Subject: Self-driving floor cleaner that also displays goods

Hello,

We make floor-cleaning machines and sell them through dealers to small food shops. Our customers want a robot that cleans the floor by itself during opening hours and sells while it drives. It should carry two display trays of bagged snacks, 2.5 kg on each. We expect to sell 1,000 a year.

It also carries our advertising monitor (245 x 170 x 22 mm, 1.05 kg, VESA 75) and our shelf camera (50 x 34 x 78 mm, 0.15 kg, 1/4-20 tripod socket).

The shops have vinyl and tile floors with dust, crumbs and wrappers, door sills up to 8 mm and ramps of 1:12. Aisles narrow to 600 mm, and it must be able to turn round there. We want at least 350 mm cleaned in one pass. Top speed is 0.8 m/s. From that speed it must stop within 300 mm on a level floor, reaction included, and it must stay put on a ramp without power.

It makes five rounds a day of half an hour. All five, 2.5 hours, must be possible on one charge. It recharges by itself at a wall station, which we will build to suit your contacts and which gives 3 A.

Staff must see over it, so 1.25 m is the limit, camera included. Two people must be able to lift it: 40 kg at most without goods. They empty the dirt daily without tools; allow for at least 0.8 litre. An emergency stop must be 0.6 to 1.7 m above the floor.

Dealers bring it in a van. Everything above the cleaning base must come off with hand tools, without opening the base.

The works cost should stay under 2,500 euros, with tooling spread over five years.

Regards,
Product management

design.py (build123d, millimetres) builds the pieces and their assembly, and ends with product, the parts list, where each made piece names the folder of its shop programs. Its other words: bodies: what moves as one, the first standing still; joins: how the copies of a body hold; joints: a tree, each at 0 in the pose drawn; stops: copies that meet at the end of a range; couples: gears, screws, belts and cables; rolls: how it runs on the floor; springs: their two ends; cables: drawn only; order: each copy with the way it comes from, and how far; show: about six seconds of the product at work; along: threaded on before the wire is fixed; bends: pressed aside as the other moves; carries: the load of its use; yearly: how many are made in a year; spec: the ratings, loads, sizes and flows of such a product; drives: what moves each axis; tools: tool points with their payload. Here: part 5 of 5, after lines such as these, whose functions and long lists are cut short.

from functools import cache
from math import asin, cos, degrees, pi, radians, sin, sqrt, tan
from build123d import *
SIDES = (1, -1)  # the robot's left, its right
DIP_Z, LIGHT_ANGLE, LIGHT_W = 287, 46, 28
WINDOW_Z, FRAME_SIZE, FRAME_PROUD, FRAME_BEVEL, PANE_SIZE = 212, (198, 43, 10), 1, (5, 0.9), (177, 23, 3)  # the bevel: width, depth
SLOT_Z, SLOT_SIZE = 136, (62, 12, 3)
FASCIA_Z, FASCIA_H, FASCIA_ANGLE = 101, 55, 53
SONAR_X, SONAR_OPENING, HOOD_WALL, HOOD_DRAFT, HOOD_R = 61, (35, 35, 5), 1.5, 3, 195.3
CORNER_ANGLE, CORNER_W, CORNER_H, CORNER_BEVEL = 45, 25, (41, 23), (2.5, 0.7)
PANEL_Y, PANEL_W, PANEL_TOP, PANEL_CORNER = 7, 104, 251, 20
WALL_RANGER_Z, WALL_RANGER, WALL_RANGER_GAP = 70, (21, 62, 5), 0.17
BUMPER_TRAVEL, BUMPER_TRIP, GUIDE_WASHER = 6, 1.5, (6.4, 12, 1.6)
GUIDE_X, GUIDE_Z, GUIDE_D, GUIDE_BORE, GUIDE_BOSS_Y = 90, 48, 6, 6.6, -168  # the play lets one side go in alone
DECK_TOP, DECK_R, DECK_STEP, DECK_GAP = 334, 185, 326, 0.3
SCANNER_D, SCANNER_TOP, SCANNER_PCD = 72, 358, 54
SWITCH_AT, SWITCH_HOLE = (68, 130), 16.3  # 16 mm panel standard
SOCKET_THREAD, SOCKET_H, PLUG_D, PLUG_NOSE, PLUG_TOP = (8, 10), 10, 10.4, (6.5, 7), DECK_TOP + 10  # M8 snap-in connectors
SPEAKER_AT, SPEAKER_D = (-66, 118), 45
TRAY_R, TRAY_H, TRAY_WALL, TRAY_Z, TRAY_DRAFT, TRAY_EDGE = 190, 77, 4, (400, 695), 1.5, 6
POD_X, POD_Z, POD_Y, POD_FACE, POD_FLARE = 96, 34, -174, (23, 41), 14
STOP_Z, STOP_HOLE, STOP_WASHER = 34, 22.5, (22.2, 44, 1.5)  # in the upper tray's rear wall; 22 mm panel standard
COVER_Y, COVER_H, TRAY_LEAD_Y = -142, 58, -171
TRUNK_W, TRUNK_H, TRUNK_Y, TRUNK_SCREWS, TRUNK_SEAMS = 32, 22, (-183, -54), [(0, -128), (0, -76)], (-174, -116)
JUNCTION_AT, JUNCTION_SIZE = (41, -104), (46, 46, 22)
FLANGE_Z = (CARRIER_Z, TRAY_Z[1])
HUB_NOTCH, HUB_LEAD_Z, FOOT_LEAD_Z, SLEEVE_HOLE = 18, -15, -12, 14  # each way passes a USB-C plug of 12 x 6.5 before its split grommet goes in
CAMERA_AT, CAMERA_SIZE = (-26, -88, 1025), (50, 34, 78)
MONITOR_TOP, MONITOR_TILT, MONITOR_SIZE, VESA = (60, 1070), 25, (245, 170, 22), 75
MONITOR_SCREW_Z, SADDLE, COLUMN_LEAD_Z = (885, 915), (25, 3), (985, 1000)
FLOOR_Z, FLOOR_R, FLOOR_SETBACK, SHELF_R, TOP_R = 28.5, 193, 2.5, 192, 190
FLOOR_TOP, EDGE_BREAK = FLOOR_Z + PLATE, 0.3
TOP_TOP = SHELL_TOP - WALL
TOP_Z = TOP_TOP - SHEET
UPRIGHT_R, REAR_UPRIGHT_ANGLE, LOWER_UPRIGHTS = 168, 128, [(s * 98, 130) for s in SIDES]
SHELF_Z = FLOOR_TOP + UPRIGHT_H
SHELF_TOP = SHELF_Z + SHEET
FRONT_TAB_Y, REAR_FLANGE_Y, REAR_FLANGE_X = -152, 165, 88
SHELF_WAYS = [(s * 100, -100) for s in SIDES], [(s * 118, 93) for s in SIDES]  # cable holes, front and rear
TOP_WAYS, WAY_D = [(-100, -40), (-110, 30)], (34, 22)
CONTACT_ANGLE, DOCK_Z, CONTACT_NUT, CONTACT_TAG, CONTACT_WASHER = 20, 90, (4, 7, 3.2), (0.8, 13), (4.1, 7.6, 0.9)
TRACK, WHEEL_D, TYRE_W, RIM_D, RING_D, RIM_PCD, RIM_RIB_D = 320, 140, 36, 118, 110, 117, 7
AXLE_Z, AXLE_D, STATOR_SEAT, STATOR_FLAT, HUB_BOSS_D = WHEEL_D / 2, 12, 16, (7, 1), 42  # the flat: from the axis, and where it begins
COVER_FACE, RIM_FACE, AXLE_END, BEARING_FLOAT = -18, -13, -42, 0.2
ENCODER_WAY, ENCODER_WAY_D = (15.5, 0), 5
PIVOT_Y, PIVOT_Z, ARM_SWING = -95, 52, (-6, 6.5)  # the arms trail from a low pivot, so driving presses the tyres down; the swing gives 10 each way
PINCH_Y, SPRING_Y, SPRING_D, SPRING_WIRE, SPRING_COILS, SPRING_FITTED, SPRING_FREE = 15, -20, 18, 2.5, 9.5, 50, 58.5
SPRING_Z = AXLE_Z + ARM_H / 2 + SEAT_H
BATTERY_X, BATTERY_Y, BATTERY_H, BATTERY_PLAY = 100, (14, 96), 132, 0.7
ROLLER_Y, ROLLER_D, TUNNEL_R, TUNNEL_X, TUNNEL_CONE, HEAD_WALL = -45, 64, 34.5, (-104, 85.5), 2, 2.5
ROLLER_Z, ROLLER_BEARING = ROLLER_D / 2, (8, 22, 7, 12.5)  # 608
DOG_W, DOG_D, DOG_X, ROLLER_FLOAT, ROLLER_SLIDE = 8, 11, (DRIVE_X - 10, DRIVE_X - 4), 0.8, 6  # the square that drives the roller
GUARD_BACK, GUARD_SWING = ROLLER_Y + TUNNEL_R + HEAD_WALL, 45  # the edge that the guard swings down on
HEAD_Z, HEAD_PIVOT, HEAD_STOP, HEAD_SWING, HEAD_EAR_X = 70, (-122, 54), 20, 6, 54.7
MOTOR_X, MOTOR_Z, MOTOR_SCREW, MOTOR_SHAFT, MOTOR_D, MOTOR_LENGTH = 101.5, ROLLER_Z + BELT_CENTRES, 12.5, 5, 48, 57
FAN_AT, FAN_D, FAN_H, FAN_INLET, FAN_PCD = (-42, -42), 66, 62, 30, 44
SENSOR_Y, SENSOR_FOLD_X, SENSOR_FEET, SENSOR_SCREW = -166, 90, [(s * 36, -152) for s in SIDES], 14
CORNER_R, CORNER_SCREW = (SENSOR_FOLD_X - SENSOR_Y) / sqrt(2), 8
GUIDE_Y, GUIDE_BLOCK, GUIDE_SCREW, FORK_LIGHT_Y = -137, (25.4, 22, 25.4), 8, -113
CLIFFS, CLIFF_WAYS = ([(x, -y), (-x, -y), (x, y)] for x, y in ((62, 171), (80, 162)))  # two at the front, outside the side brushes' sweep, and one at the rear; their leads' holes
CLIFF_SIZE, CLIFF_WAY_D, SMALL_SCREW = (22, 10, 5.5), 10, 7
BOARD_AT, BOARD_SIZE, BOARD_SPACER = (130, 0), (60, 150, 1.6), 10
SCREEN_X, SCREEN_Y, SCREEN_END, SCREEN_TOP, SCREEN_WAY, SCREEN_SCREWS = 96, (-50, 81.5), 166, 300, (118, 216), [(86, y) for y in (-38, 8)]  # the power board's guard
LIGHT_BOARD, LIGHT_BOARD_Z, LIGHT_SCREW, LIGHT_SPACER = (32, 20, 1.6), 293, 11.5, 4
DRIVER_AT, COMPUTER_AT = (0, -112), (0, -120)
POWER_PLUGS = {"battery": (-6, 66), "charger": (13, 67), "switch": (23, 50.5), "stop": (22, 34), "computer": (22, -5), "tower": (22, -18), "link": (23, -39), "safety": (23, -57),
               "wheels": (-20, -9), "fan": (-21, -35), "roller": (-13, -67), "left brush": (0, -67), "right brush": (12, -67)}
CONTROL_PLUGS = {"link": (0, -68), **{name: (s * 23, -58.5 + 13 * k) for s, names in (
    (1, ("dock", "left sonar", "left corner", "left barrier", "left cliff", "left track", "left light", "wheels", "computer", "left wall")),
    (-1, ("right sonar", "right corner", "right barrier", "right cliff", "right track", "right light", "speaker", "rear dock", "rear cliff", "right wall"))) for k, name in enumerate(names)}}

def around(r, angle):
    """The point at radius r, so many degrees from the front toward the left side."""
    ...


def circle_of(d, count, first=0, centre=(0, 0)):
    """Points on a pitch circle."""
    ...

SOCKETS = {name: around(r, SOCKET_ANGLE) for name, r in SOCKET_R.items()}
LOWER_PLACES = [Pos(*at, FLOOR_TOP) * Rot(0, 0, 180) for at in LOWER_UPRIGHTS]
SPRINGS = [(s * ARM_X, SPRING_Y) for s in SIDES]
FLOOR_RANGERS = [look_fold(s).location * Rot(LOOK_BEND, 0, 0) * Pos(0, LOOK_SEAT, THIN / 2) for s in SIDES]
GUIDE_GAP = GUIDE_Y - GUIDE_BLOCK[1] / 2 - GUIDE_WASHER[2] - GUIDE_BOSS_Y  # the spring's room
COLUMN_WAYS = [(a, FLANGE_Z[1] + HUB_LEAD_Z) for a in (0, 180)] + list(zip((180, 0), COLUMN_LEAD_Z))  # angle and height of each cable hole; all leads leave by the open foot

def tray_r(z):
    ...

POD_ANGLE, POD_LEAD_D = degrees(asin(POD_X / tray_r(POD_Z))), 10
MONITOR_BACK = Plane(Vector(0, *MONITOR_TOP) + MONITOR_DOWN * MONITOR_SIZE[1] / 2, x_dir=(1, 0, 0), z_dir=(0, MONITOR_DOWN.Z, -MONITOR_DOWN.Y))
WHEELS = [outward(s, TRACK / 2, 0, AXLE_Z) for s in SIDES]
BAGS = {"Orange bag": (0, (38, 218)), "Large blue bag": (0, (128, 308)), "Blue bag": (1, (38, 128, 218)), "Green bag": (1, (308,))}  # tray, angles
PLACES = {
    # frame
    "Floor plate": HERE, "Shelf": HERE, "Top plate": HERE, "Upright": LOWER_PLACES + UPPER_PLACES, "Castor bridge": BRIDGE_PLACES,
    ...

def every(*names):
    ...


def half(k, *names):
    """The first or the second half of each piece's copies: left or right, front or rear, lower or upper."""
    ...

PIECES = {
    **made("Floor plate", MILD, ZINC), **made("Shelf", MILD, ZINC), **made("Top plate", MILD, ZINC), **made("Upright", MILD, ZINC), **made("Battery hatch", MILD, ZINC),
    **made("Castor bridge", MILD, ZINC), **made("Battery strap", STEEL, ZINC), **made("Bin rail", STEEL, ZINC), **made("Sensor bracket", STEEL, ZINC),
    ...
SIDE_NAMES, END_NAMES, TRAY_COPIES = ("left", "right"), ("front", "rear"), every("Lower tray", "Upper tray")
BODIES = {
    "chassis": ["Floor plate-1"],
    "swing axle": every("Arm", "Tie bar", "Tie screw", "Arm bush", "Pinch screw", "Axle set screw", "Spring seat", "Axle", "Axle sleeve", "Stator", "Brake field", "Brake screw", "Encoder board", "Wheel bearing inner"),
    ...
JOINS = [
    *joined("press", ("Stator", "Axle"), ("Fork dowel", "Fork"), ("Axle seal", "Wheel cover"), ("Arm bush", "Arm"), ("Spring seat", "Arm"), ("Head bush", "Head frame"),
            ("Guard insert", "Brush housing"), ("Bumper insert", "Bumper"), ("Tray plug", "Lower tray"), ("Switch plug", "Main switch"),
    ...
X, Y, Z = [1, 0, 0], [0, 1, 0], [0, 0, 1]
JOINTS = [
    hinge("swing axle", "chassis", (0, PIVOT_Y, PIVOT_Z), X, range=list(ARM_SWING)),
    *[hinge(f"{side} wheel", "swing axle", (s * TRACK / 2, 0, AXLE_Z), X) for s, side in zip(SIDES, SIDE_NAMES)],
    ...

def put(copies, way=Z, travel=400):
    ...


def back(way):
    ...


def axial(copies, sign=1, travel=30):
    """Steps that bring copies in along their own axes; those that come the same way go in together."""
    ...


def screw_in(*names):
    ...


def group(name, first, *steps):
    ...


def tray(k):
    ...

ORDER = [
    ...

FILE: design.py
    *[put(half(k, "Gearmotor", "Gearmotor shaft")) for k in (0, 1)], *screw_in("Gearmotor screw"), put(every("Felt washer"), back(Z), 40),
    put("Tie bar-1"), *screw_in("Tie screw"),
    group("strap", "Battery strap-1", put("Battery pad-1", back(Z), 140)), put("@strap"), *screw_in("Strap screw"),
    group("front sensors", "Sensor bracket-1", *axial([*every("Sonar", "Corner ranger"), "Dock receiver-1"]), *screw_in("Sensor screw"), put(every("Sonar hood"), back(Y), 30)),
    group("dock bracket", "Dock bracket-1", *axial(["Dock receiver-2"]), *axial(half(0, "Dock screw")), *axial(every("Contact bush"), -1, 10), *screw_in("Contact post"),
          *axial(half(0, "Contact nut"), travel=16), *axial(every("Contact tag"), travel=12), *axial(every("Contact washer"), travel=12), *axial(half(1, "Contact nut"), travel=12)),
    put("@front sensors"), put("@dock bracket"), *screw_in("Bracket screw"), *axial(half(1, "Dock screw")),
    put(every("Upright")[:len(LOWER_PLACES)] + every("Pillar")), *screw_in("Foot screw"), *axial(half(0, "Pillar screw")), put(every("Wheel spring")),
    group("floor rangers", "Ranger bracket-1", *axial(every("Floor ranger")), *axial(every("Ranger screw"), travel=10)),
    group("board guard", "Board guard-1", put(every("Plate grommet")[-1], Y, 20)),
    group("shelf", "Shelf-1", *screw_in("Grip nut"), put(every("Front grommet") + every("Plate grommet")[:2], Z, 20), put("@board guard", Z, 60), *screw_in("Board guard screw"), put(every("Upright")[len(LOWER_PLACES):], Z, 60), *screw_in("Shelf screw"),
          put(every("Spring post"), back(Z), 60), *screw_in("Spring screw"), put(every("Fan", "Impeller"), back(Z), 60), *screw_in("Fan screw"), put("Exhaust foam-1", back(Z), 80),
          put(every("Buffer spacer"), back(Z), 30), *screw_in("Buffer screw"), *axial(half(1, "Buffer")), put("@floor rangers", Z, 60), put("Depth camera-1", back(Y), 60), *screw_in("Depth camera screw")),
    put("@shelf"), *axial(every("Plate screw")[:2 * len(LOWER_PLACES)], travel=160), *axial(half(1, "Pillar screw")), put("Hose-1"),
    group("manifold", "Manifold-1", put("Bin seal-1", Y, 30)),
    put("Manifold gasket-1"), put("@manifold"), put(every("Bin rail", "Wheel driver")), *screw_in("Manifold screw", "Rail screw", "Driver screw"),
    put(every("Board spacer")), put(every("Power board", "Control board")), *screw_in("Board screw"),
    *axial(every("Light spacer")), *axial(every("Light board")), *screw_in("Light screw"),
    group("top plate", "Top plate-1", *screw_in("Post stud"), put(every("Plate grommet")[2:-1], Z, 20), put(every("Scanner base", "Scanner head"), Z, 60), put(every("Speaker", "Deck socket"), Z, 60), put("Computer-1", back(Z), 60),
          *screw_in("Socket nut", "Scanner screw", "Speaker screw", "Computer screw")),
    put("@top plate"), *axial(every("Plate screw")[2 * len(LOWER_PLACES):]),
    put("Battery-1", back(Z), 160), put("Battery hatch-1", back(Z), 40), *screw_in("Hatch screw"),
    put("Skirt-1", back(Z), 120), *screw_in("Skirt screw"), put(every("Side brush"), back(Z), 40), *screw_in("Brush screw"),
    {"put": ["@roller"], "path": [[-ROLLER_SLIDE, 0, 0], [0, 0, -100]]},
    {"put": ["@brush guard"], "turn": {"at": [0, GUARD_BACK, ROLLER_Z], "axis": X, "angle": GUARD_SWING}, "path": [[0, -2.6, -2.6], [0, 0, -100]]}, *screw_in("Thumb screw"),
    group("shell", "Shell-1", put([*every("Fascia", "Window frame"), "Slot pane-1"], back(Y), 120), put("Slot pane-2", Y, 40), put(every("Window pane", "Corner pane"), back(Y), 60),
          *[put(f"{side} light-1", [*around(1, s * LIGHT_ANGLE), 0], 40) for s, side in zip(SIDES, ("Left", "Right"))]),
    put("@shell"), *screw_in("Shell screw", "Charge contact"),
    group("deck", "Deck-1", put(["Main switch-1", *every("Grommet")[len(COLUMN_WAYS):]], Z, 80), *screw_in("Switch nut")),
    put("@deck"), *screw_in("Deck screw"), {"put": ["Switch plug-1"], "path": [[0, 0, -50], [0, 100, 0]]},
    put(every("Post")),
    group("column", "Column-1", put("Flange-1", back(Z), 60), *axial(half(0, "Hub screw")), put("Carrier-1", Z, 700), *screw_in("Carrier screw")),
    put("@column"), *screw_in("Tower screw"),
    tray(0), put("@tray 1", Z, 700), put(half(0, "Tray sleeve") + every("Tray plug"), Z, 100), put("Tray ring-1", Z, 700), *screw_in("Lower tray screw"), put("Flange-2"), *axial(half(1, "Hub screw")), *axial(every("Grommet")[:2], -1, 14),
    tray(1), put("@tray 2"), put(half(1, "Tray sleeve"), Z, 100), put("Tray ring-2"), *screw_in("Upper tray screw"), *axial(every("Grommet")[2:len(COLUMN_WAYS)], -1, 12),
    group("monitor", every("Monitor", "Screen"), put("Monitor bracket-1", list(MONITOR_BACK.z_dir), 60), *screw_in("Monitor screw")),
    put(every("Saddle"), Y, 30), put("@monitor", Y, 200), *screw_in("Column screw"),
    group("clamp screw", "Clamp screw-1", *axial(every("Tommy bar"), -1, 60)),
    group("camera", "Camera clamp-1", put("@clamp screw", back(X), 40), put("Camera-1", Z, 40), *screw_in("Tripod screw")),
    put("@camera", Z, 100), put("Column cap-1", Z, 60), {"put": every("Deck plug"), "path": [[0, 0, 24], [200, 0, 0]]},
    *[step for k, side in ((1, "Right"), (0, "Left")) for step in (group(f"{side} panel", f"{side} panel-1", *axial(half(k, "Wall ranger"))), put(f"@{side} panel", [SIDES[k], 0, 0], 80))], *screw_in("Grip screw"),
    group("bin", "Bin-1", put("Filter-1", back(Y), 140), put("Bin lid-1", Z, 40)), put("@bin", Y, 220),
    group("door", "Door-1", put(every("Door magnet"), back(Y), 60)), put("@door", Y, 120),
    *[{**put(copy, [*around(1, a), 0], 300), "turn": {"at": [*around(TRAY_R - 5, a), TRAY_Z[shelf] + 100], "axis": [*around(1, a + 90), 0], "angle": 85}} for name, (shelf, angles) in BAGS.items() for copy, a in zip(every(name), angles)],
]


def lead(d, *corners, start=("chassis", 0), finish="black rubber", bend=4):
    """A cable through corners, rounded to so many diameters; start names the body that carries its first so many points."""
    path = [Vector(*corner) for corner in corners]
    legs = [b - a for a, b in zip(path, path[1:])]
    through = [(path[0], legs[0])]
    for k, (corner, before, after) in enumerate(zip(path[1:], legs, legs[1:])):
        room = min(before.length * (0.48 if k else 0.9), after.length * (0.48 if k < len(legs) - 2 else 0.9))
        cut = min(max(bend * d * tan(radians(before.get_angle(after)) / 2), 2 * d), room)
        through += [(corner - before.normalized() * cut, before), (corner + after.normalized() * cut, after)]
    through.append((path[-1], legs[-1]))
    return {"d": d, "finish": finish, "through": [[start[0] if k < start[1] else "chassis", [round(v, 2) for v in at], [round(v, 3) for v in way.normalized()]] for k, (at, way) in enumerate(through)]}


def twin(d, *corners, colours=("red rubber", "black rubber"), **more):
    """A red and a black core, side by side."""
    ends = (0, len(corners) - 1)
    return [lead(d, *(Vector(*corner) + Vector(1, 1, 0 if k in ends else 1) * s * 0.36 * d for k, corner in enumerate(corners)), finish=colour, **more) for s, colour in zip(SIDES, colours)]


BOARD_TOP = SHELF_TOP + BOARD_SPACER + BOARD_SIZE[2]
(FRONT_LEFT, FRONT_RIGHT), (REAR_LEFT, REAR_RIGHT) = SHELF_WAYS


def plug(side, name, z):
    """From the height z down into a plug of the power board (side 1) or the control board."""
    u, v = (POWER_PLUGS if side > 0 else CONTROL_PLUGS)[name]
    return [(side * BOARD_AT[0] + u, BOARD_AT[1] + v, h) for h in (z, BOARD_TOP)]


def riser(way, k, low, high):
    """Up through a hole of the shelf, in the k-th place round it."""
    x, y = circle_of(19 if way in SHELF_WAYS[0] else 10, 12 if way in SHELF_WAYS[0] else 4, 0, way)[k]
    return [(x, y, low), (x, y, high)]


def sensor_lead(name, k, *corners, way=FRONT_RIGHT, d=2.5):
    high = 208 + 3 * k
    return lead(d, *corners, *riser(way, k, corners[-1][2], high), *plug(-1, name, high), finish="grey rubber")


def tray_lead(s, z):
    """From a tray ranger, under the lead cover and through the floor into the trunking."""
    x, y = around(tray_r(POD_Z) - TRAY_WALL / 2, s * POD_ANGLE)
    return [(s * POD_X, POD_Y + 6, z + POD_Z), (x - s, y + 9, z + POD_Z), (s * 2, TRAY_LEAD_Y, z + POD_Z - 4), (s * 2, TRAY_LEAD_Y, z - 13), (s * 8, TRAY_LEAD_Y + 22, z - 13)]


def down_column(dx, dy, dz):
    """Out of the column's foot, along the trunking and into the junction box."""
    z, y = FLANGE_Z[0] + FOOT_LEAD_Z + dz, JUNCTION_AT[1] + 4 * dx
    return [(dx, dy, z), (dx, -36, z), (dx, TRUNK_Y[1] - 2, z + 4), (-8 + dx, -76, z + 5), (-8 + dx, y, z + 5), (JUNCTION_AT[0] - JUNCTION_SIZE[0] / 2, y, z + 5)]


def tower_lead(dy, reach, socket):
    """From the junction box, in a loop, into its plug at the deck."""
    x, y, z = JUNCTION_AT[0] + JUNCTION_SIZE[0] / 2, JUNCTION_AT[1] + dy, TRAY_Z[0] - 9
    return [(x, y, z), (reach, y, z), (reach, y + 8, z - 22), (*SOCKETS[socket], PLUG_TOP + 13), (*SOCKETS[socket], PLUG_TOP)]


def from_socket(name, z):
    """From a deck socket down to the height z."""
    return [(*SOCKETS[name], TOP_TOP - SOCKET_THREAD[1]), (*SOCKETS[name], z)]


def from_cliff(k):
    """From a cliff sensor's end, up through the floor plate."""
    (x, y), z = CLIFFS[k], FLOOR_Z - CLIFF_SIZE[2] / 2
    return [(x + CLIFF_SIZE[0] / 2 * x / abs(x), y, z), (*CLIFF_WAYS[k], z - 1.5), (*CLIFF_WAYS[k], FLOOR_TOP + 5)]


def hub_core(place, d, x, y, z, finish, start=None):
    """One core of a wheel lead: from the stator or from start, through the axle's slot and along its bore."""
    corners = [*([start, (*start[:2], z)] if start else [(27, y, z)]), (x, y, z), (x, y, AXLE_END)]
    return lead(d, *(tuple((place * Pos(*corner)).position) for corner in corners), start=("swing axle", 2 * len(corners) - 2), finish=finish, bend=3)


def through_guard(k, name, du, loop=34):
    """Up the rear riser, through the guard's grommet, round a loop that reaches so far past the guard, and down into a plug of the power board."""
    dx, dy = circle_of(9, 4, 45)[k]
    x, y, z = SCREEN_WAY[0] + dx, SCREEN_Y[1] - loop, SCREEN_WAY[1] + dy
    return [(x, REAR_LEFT[1] + dy, 146), (x, REAR_LEFT[1] + dy, z), (x, y + 12, z), (x + du, y, z + 34), *((u + du, v, h) for u, v, h in plug(1, name, z + 34))]


DRIVER_Z, COMPUTER_Z = SHELF_TOP + 14, TOP_Z - 12
WHEEL_LEAD_Z, ROLLER_LEAD_Z = 146, 156  # over the roller motor, which rises with the brush head

HUB_CORES = [*[(2, 1.3, y, -3.9, colour) for y, colour in ((-2.05, "yellow rubber"), (0, "green rubber"), (2.05, "blue rubber"))],
             (1.6, -0.9, -2, -1.8, "black rubber"), (2, -0.9, 0, -1.8, "white rubber", (*ENCODER_WAY, 5)), (2, -0.9, 2.1, -1.8, "grey rubber")]  # phases; brake, encoder, Hall sensors
STOP_LEAD_Z, FOOT_Z = FLANGE_Z[1] + HUB_LEAD_Z, FLANGE_Z[0] + FOOT_LEAD_Z

# Rails: the 25.6 V pack feeds the power board through its 30 A fuse (20 A at the peak, 7 A while cleaning); the dock charges it at 3 A through a 5 A fuse and a diode, which keeps the contacts dead.
# 25.6 V motor rail, behind the relay: wheel driver 12 A; fan 3.3 A, fused at 5 A; roller 1.7 A, fused at 3 A; side brushes 0.4 A, fused at 1 A.
# Before it closes the relay, the controller charges that rail for 0.5 s at most through a MOSFET, a 0.1 A PTC and 47 ohms; with MOSFET and relay off the rail is dead.
# Behind a 3 A fuse and the main switch, the stop circuit and three converters of 2 A: 12 V for the computer; 12 V for the junction box (monitor, camera, tray rangers); 5 V for the control board, its lights and speaker.
# Stop button: one channel feeds the relay's coil; the other feeds the wheel driver's safe-torque-off input and its brake outputs (0.6 A). Either stops the wheels, and without current the brakes are on (2 x 3 N m, 86 N).
# Hub motors, brakes, Hall sensors and encoders: wheel driver; each lead has three ETFE cores of 1.5 mm2 (5 A, 14 A at the peak), a brake pair, a Hall cable and an encoder cable, sleeved together outside the axle.
# Fan, roller, side brushes: MOSFETs of the power board; a shunt under each brush motor tells the controller of a jam. It also reads the pack's, the dock's, the motor rail's and the stop circuit's voltages.
# The side brushes' plugs have plus on pin 1: the left gearmotor's red core goes there, and the right one's black core, so they turn opposite ways and both sweep inwards.
# Sonars, corner, wall and floor rangers, cliff sensors, light barriers, dock receivers (3.3 V, 0.3 A), lights, speaker: control board. Its tilt sensor holds the robot to 0.6 m/s down a ramp. Scanner, depth camera, junction box, control board: computer, by USB.
# The tower's three leads plug in at the deck: 12 V with 3 poles, stop with 4, USB with 5. Shell and skirt carry no leads, and the deck only the main switch's, which plugs on.
# Each lead ends in a keyed plug, of another family for each voltage and duty; only those at the deck are drawn
CABLES = [
    *[lead(4, (60 - 3 * s, BATTERY_Y[1], 120 + 3 * s), (60 - 3 * s, 114, 120 + 3 * s), (REAR_LEFT[0] + 3 * s, 114, 120 + 3 * s), *through_guard(k, "battery", 3.6 * s, loop=54), finish=colour)
      for k, (s, colour) in enumerate(zip(SIDES, ("red rubber", "black rubber")))],
    *[lead(2.5, tuple((tag * Pos(0, -CONTACT_TAG[1], 1.5)).position), tuple((tag * Pos(0, -33 + 2 * s, 1.5)).position), (s * 60, 140, 134 - 2 * s), (s * 60 + 14, 118 - 2 * s, 134 - 2 * s), (REAR_LEFT[0] - 3 * s, 102 - 2 * s, 134 - 2 * s),
           *through_guard(k + 2, "charger", -2.5 * s), finish=colour) for k, (s, tag, colour) in enumerate(zip(SIDES, PLACES["Contact tag"], ("red rubber", "black rubber")))],
    *[hub_core(place, *core) for place in WHEELS for core in HUB_CORES],
    *[lead(7, (s * (TRACK / 2 + AXLE_END), 0, AXLE_Z), (s * 93, 0, AXLE_Z), (s * 93, 0, WHEEL_LEAD_Z), (*way, WHEEL_LEAD_Z), (*way, DRIVER_Z + 4), (s * 54, way[1] - 4, DRIVER_Z + 4), start=("swing axle", 2), bend=3) for s, way in zip(SIDES, SHELF_WAYS[0])],
    *twin(3.5, (54, DRIVER_AT[1] - 6, DRIVER_Z), (80, DRIVER_AT[1] - 6, DRIVER_Z), (86, -104, 236), (110, -70, 236), *plug(1, "wheels", 236)),
    lead(3, (54, DRIVER_AT[1] - 18, DRIVER_Z), (72, DRIVER_AT[1] - 18, DRIVER_Z), (78, -112, 248), *plug(1, "safety", 248), finish="yellow rubber"),
    *twin(2, (MOTOR_X - 48, ROLLER_Y, MOTOR_Z + MOTOR_D / 2), (MOTOR_X - 48, ROLLER_Y, ROLLER_LEAD_Z), *riser(FRONT_LEFT, 3, ROLLER_LEAD_Z, 214), *plug(1, "roller", 214), start=("brush head", 1)),
    *twin(2, (FAN_AT[0], FAN_AT[1] - 21, SHELF_Z - 50), (FAN_AT[0], -98, SHELF_Z - 50), (0, -98, 134), *riser(FRONT_LEFT, 6, 134, 222), (108, -62, 222), *plug(1, "fan", 222), colours=("black rubber", "red rubber")),
    *twin(1.4, (115.8, -126, 76), (108, -122, 76), (108, -122, 112), *riser(FRONT_LEFT, 11, 130, 208), *plug(1, "left brush", 208), colours=("black rubber", "red rubber")),
    *twin(1.4, (-115.8, -126, 76), (-108, -122, 76), (-108, -122, 122), *riser(FRONT_LEFT, 9, 122, 212), *plug(1, "right brush", 212)),
    *[sensor_lead(f"{side} sonar", 8 - k, (s * SONAR_X, SENSOR_Y, FASCIA_Z), (s * SONAR_X, -138, FASCIA_Z), (s * SONAR_X, -138, 152)) for k, (s, side) in enumerate(zip(SIDES, SIDE_NAMES))],
    *[sensor_lead(f"{side} corner", 1 + 4 * k, (*around(CORNER_R, s * CORNER_ANGLE), FASCIA_Z + 2), (s * 118, -118, FASCIA_Z + 2), (s * 118, -118, 157 - 30 * k)) for k, (s, side) in enumerate(zip(SIDES, SIDE_NAMES))],
    *[sensor_lead(f"{side} barrier", 2 + 2 * k, (s * (GUIDE_X + 11), FORK_LIGHT_Y, FLOOR_TOP + 5), (s * (GUIDE_X + 18), FORK_LIGHT_Y - 1, FLOOR_TOP + 5), (s * 104, -115, 106), (s * 70, -114, 112), (s * 70, -88, 160 - 44 * k), d=2)
      for k, (s, side) in enumerate(zip(SIDES, SIDE_NAMES))],
    *[sensor_lead(f"{side} cliff", 9 - 3 * k, *from_cliff(k), (s * 76, -157, 50), (s * 76, -157, 147), d=2) for k, (s, side) in enumerate(zip(SIDES, SIDE_NAMES))],
    *[lead(2, tuple(place.position), tuple((place * Pos(0, 0, -24)).position), (-86, -132 + 6 * k, 232 + 3 * k), (-92 - 3 * k, -88, 233 + 5 * k), *plug(-1, f"{side} track", 233 + 5 * k), finish="grey rubber")
      for k, (place, side) in enumerate(zip(FLOOR_RANGERS, SIDE_NAMES))],
    sensor_lead("rear dock", 3, (0, -SENSOR_Y, DOCK_Z), (0, 140, DOCK_Z), (0, 130, 146), (-80, 108, 146), way=REAR_RIGHT),
    sensor_lead("dock", 0, (0, SENSOR_Y, SLOT_Z), (0, -130, SLOT_Z)),
    sensor_lead("rear cliff", 0, *from_cliff(2), (84, 150, 140), (50, 124, 152), (-76, 112, 152), way=REAR_RIGHT, d=2),
    sensor_lead("left wall", 1, (191, PANEL_Y, WALL_RANGER_Z + 31), (191, PANEL_Y, 130), (182, 60, 140), (130, 109, 158), (-100, 108, 158), way=REAR_RIGHT),
    sensor_lead("right wall", 2, (-191, PANEL_Y, WALL_RANGER_Z + 31), (-191, PANEL_Y, 130), (-182, 60, 140), way=REAR_RIGHT),
    *[lead(2, (*around(UPRIGHT_R + 7, s * LIGHT_ANGLE), LIGHT_BOARD_Z - LIGHT_BOARD[1] / 2), (*around(UPRIGHT_R + 7, s * LIGHT_ANGLE), 255), (*around(UPRIGHT_R + 7, s * 60), 250), *[(-110, -88, 250)][:1 - k], *plug(-1, f"{side} light", 250), finish="grey rubber")
      for k, (s, side) in enumerate(zip(SIDES, SIDE_NAMES))],
    lead(4, *plug(1, "link", 244)[::-1], (120, -82, 244), (-90, -82, 244), *plug(-1, "link", 244)),
    lead(3, (-54, DRIVER_AT[1] - 8, DRIVER_Z), (-74, DRIVER_AT[1] - 8, DRIVER_Z), (-80, -100, 240), *plug(-1, "wheels", 240), finish="grey rubber"),
    lead(3, (-55, -92, COMPUTER_Z), (-84, -92, COMPUTER_Z), *plug(-1, "computer", 270)),
    lead(3.5, (55, -92, COMPUTER_Z), (140, -98, COMPUTER_Z), (160, -50, 270), *plug(1, "computer", 270), finish="red rubber"),
    lead(3.5, (0, FRONT_TAB_Y, WINDOW_Z), (0, -128, WINDOW_Z), (76, -128, 224), (76, -128, COMPUTER_Z), (55, -128, COMPUTER_Z)),
    lead(3, (*around(SCANNER_D / 2 - 1, -68), TOP_TOP + 11), (*TOP_WAYS[0], TOP_TOP + 11), (*TOP_WAYS[0], COMPUTER_Z - 4), (-84, -106, COMPUTER_Z - 4), (-55, -106, COMPUTER_Z - 4)),
    *twin(1.2, (SPEAKER_AT[0], SPEAKER_AT[1] - SPEAKER_D / 2, TOP_TOP + 9), (SPEAKER_AT[0] - 4, SPEAKER_AT[1] - 36, TOP_TOP + 9), (*TOP_WAYS[1], TOP_TOP + 9), (*TOP_WAYS[1], 280), *plug(-1, "speaker", 255)),
    lead(3.5, (0, -TRAY_LEAD_Y, TRAY_Z[1] + STOP_Z - 10), (0, -TRAY_LEAD_Y, STOP_LEAD_Z), (8, 146, STOP_LEAD_Z), (8, 72, STOP_LEAD_Z), (0, 58, STOP_LEAD_Z), (0, 8, STOP_LEAD_Z), (5.5, 4, FOOT_Z), (5.5, -44, FOOT_Z),
         (*SOCKETS["stop"], FOOT_Z), (*SOCKETS["stop"], PLUG_TOP)),
    lead(3.5, *from_socket("stop", 276), (84, -62, 276), (118, -64, 286), *plug(1, "stop", 286)),
    lead(3, (*SWITCH_AT, DECK_TOP - 38), (*SWITCH_AT, 284), (88, 96, 284), (88, -57, 288), (120, -57, 298), *plug(1, "switch", 298)),
    lead(3.5, *tower_lead(6, 97, "usb")), lead(3.5, *from_socket("usb", COMPUTER_Z - 14), (SOCKETS["usb"][0], -108, COMPUTER_Z - 14), (55, -108, COMPUTER_Z - 6)),
    lead(3.5, *tower_lead(-6, 103, "tower")), lead(3.5, *from_socket("tower", 256), (118, -68, 278), *plug(1, "tower", 278)),  # it dips on its way, so that spills drip off before the board
    *[lead(2, *tray_lead(s, TRAY_Z[0]), (s * 8, JUNCTION_AT[1] - 10 + 2 * s, TRAY_Z[0] - 13), (JUNCTION_AT[0] - JUNCTION_SIZE[0] / 2, JUNCTION_AT[1] - 10 + 2 * s, TRAY_Z[0] - 13), finish="white rubber") for s in SIDES],
    *[lead(2, *tray_lead(s, TRAY_Z[1]), (s * 8, -72, FLANGE_Z[1] + HUB_LEAD_Z), (s * 1.5, -58, FLANGE_Z[1] + HUB_LEAD_Z), (s * 1.5, -4, FLANGE_Z[1] + HUB_LEAD_Z), *down_column(s * 1.5, -4, 1.8), finish="white rubber") for s in SIDES],
    lead(3, tuple(MONITOR_BACK.from_local_coords((MONITOR_SIZE[0] / 2, 0, -10))), tuple(MONITOR_BACK.from_local_coords((MONITOR_SIZE[0] / 2 + 16, 0, -10))), tuple(MONITOR_BACK.from_local_coords((MONITOR_SIZE[0] / 2 + 12, 0, 18))),
         (1.6, 48, COLUMN_LEAD_Z[0]), (1.6, 3, COLUMN_LEAD_Z[0]), *down_column(1.6, 3, -1.2)),
    lead(3, (-6, -98, CAMERA_AT[2]), (-6, -98, COLUMN_LEAD_Z[1]), (-1.6, -40, COLUMN_LEAD_Z[1]), (-1.6, 3, COLUMN_LEAD_Z[1]), *down_column(-1.6, 3, -1.2), finish="white rubber"),
]

product = {
    "name": "Shop floor cleaning robot with display trays",
    "yearly": 1000,
    "pieces": PIECES, "bodies": BODIES, "joins": JOINS, "joints": JOINTS, "cables": CABLES, "order": ORDER,
    "drives": [
        *[{"joint": f"{side} wheel", "by": [f"Stator-{k + 1}", f"Magnet ring-{k + 1}"], "rated": 3, "peak": 8, "speed": 660, "brake": True} for k, side in enumerate(SIDE_NAMES)],
        *[{"joint": f"{side} brush", "by": [f"Gearmotor-{k + 1}", f"Gearmotor shaft-{k + 1}"], "rated": 0.15, "peak": 0.45, "speed": 780} for k, side in enumerate(SIDE_NAMES)],
        {"joint": "roller", "by": ["Roller motor-1", "Roller motor shaft-1"], "rated": 0.3, "peak": 0.9, "speed": 6000},
        {"joint": "fan", "by": ["Fan-1", "Impeller-1"], "rated": 0.03, "peak": 0.05, "speed": 108000},
        {"joint": "scanner", "by": ["Scanner base-1", "Scanner head-1"], "rated": 0.005, "peak": 0.01, "speed": 3600},
    ],
    "couples": [{"follows": "roller motor", "drive": "roller", "between": ["Motor pulley-1", "Roller pulley-1"], "belt": "Belt-1"}],
    "stops": [
        *[{"joint": "swing axle", "at": angle, "between": ["Arm-1", f"Buffer-{n}"]} for n, angle in zip((1, 3), ARM_SWING)],
        *[{"joint": "brush head", "at": s * HEAD_SWING, "between": ["Head frame-1", "Shoulder screw-3"]} for s in SIDES],
        {"joint": "bumper", "at": 0, "between": ["Guide clip-1", "Guide block-1"]}, {"joint": "bumper", "at": BUMPER_TRAVEL, "between": ["Guide pin-1", "Guide washer-1"]},
    ],
    "springs": [
        *[{"copy": f"Wheel spring-{k + 1}", "from": ["swing axle", [*at, SPRING_Z]], "to": ["chassis", [*at, SPRING_Z + SPRING_FITTED]]} for k, at in enumerate(SPRINGS)],
        *[{"copy": f"Bumper spring-{k + 1}", "from": ["bumper", [s * GUIDE_X, GUIDE_BOSS_Y, GUIDE_Z]], "to": ["chassis", [s * GUIDE_X, GUIDE_BOSS_Y + GUIDE_GAP, GUIDE_Z]]} for k, s in enumerate(SIDES)],
    ],
    "bends": [["Hose-1", "Brush housing-1"]],
    "rolls": {"along": [0, -1, 0], "wheels": [*[[f"{side} wheel", f"Tyre-{k + 1}"] for k, side in enumerate(SIDE_NAMES)], *[[f"{end} castor", f"Castor wheel-{k + 1}"] for k, end in enumerate(END_NAMES)]]},
    "tools": [{"on": copy, "at": [0, -100, z + TRAY_WALL], "payload_kg": 2.5} for copy, z in zip(TRAY_COPIES, TRAY_Z)],
    "carries": [{"on": [copy], "newtons": 25} for copy in TRAY_COPIES],
    "show": [
        {"light": True, "move": {"scanner": 720, "fan": 1440}, "seconds": 1},
        {"move": {"roll": 450, "roller": 2160, "left brush": -720, "right brush": 720, "scanner": 2520, "fan": 5040}, "seconds": 2.5, "steady": True},
        {"move": {"bumper": BUMPER_TRAVEL, "brush head": HEAD_SWING, "scanner": 2880, "fan": 5760}, "seconds": 0.5},
        {"move": {"roll": 0, "bumper": 0, "brush head": 0, "front swivel": 180, "rear swivel": 180, "roller": 3600, "left brush": -1080, "right brush": 1080, "scanner": 4320, "fan": 8640}, "seconds": 2},
    ],
    "spec": {"grams": 35000,
             "volts": 25.6, "watts": 150, "run_hours": 2.5, "size": [400, 420, CAMERA_AT[2] + CAMERA_SIZE[2]], "mates": [["Monitor bracket-1", "VESA 75"]]},
}
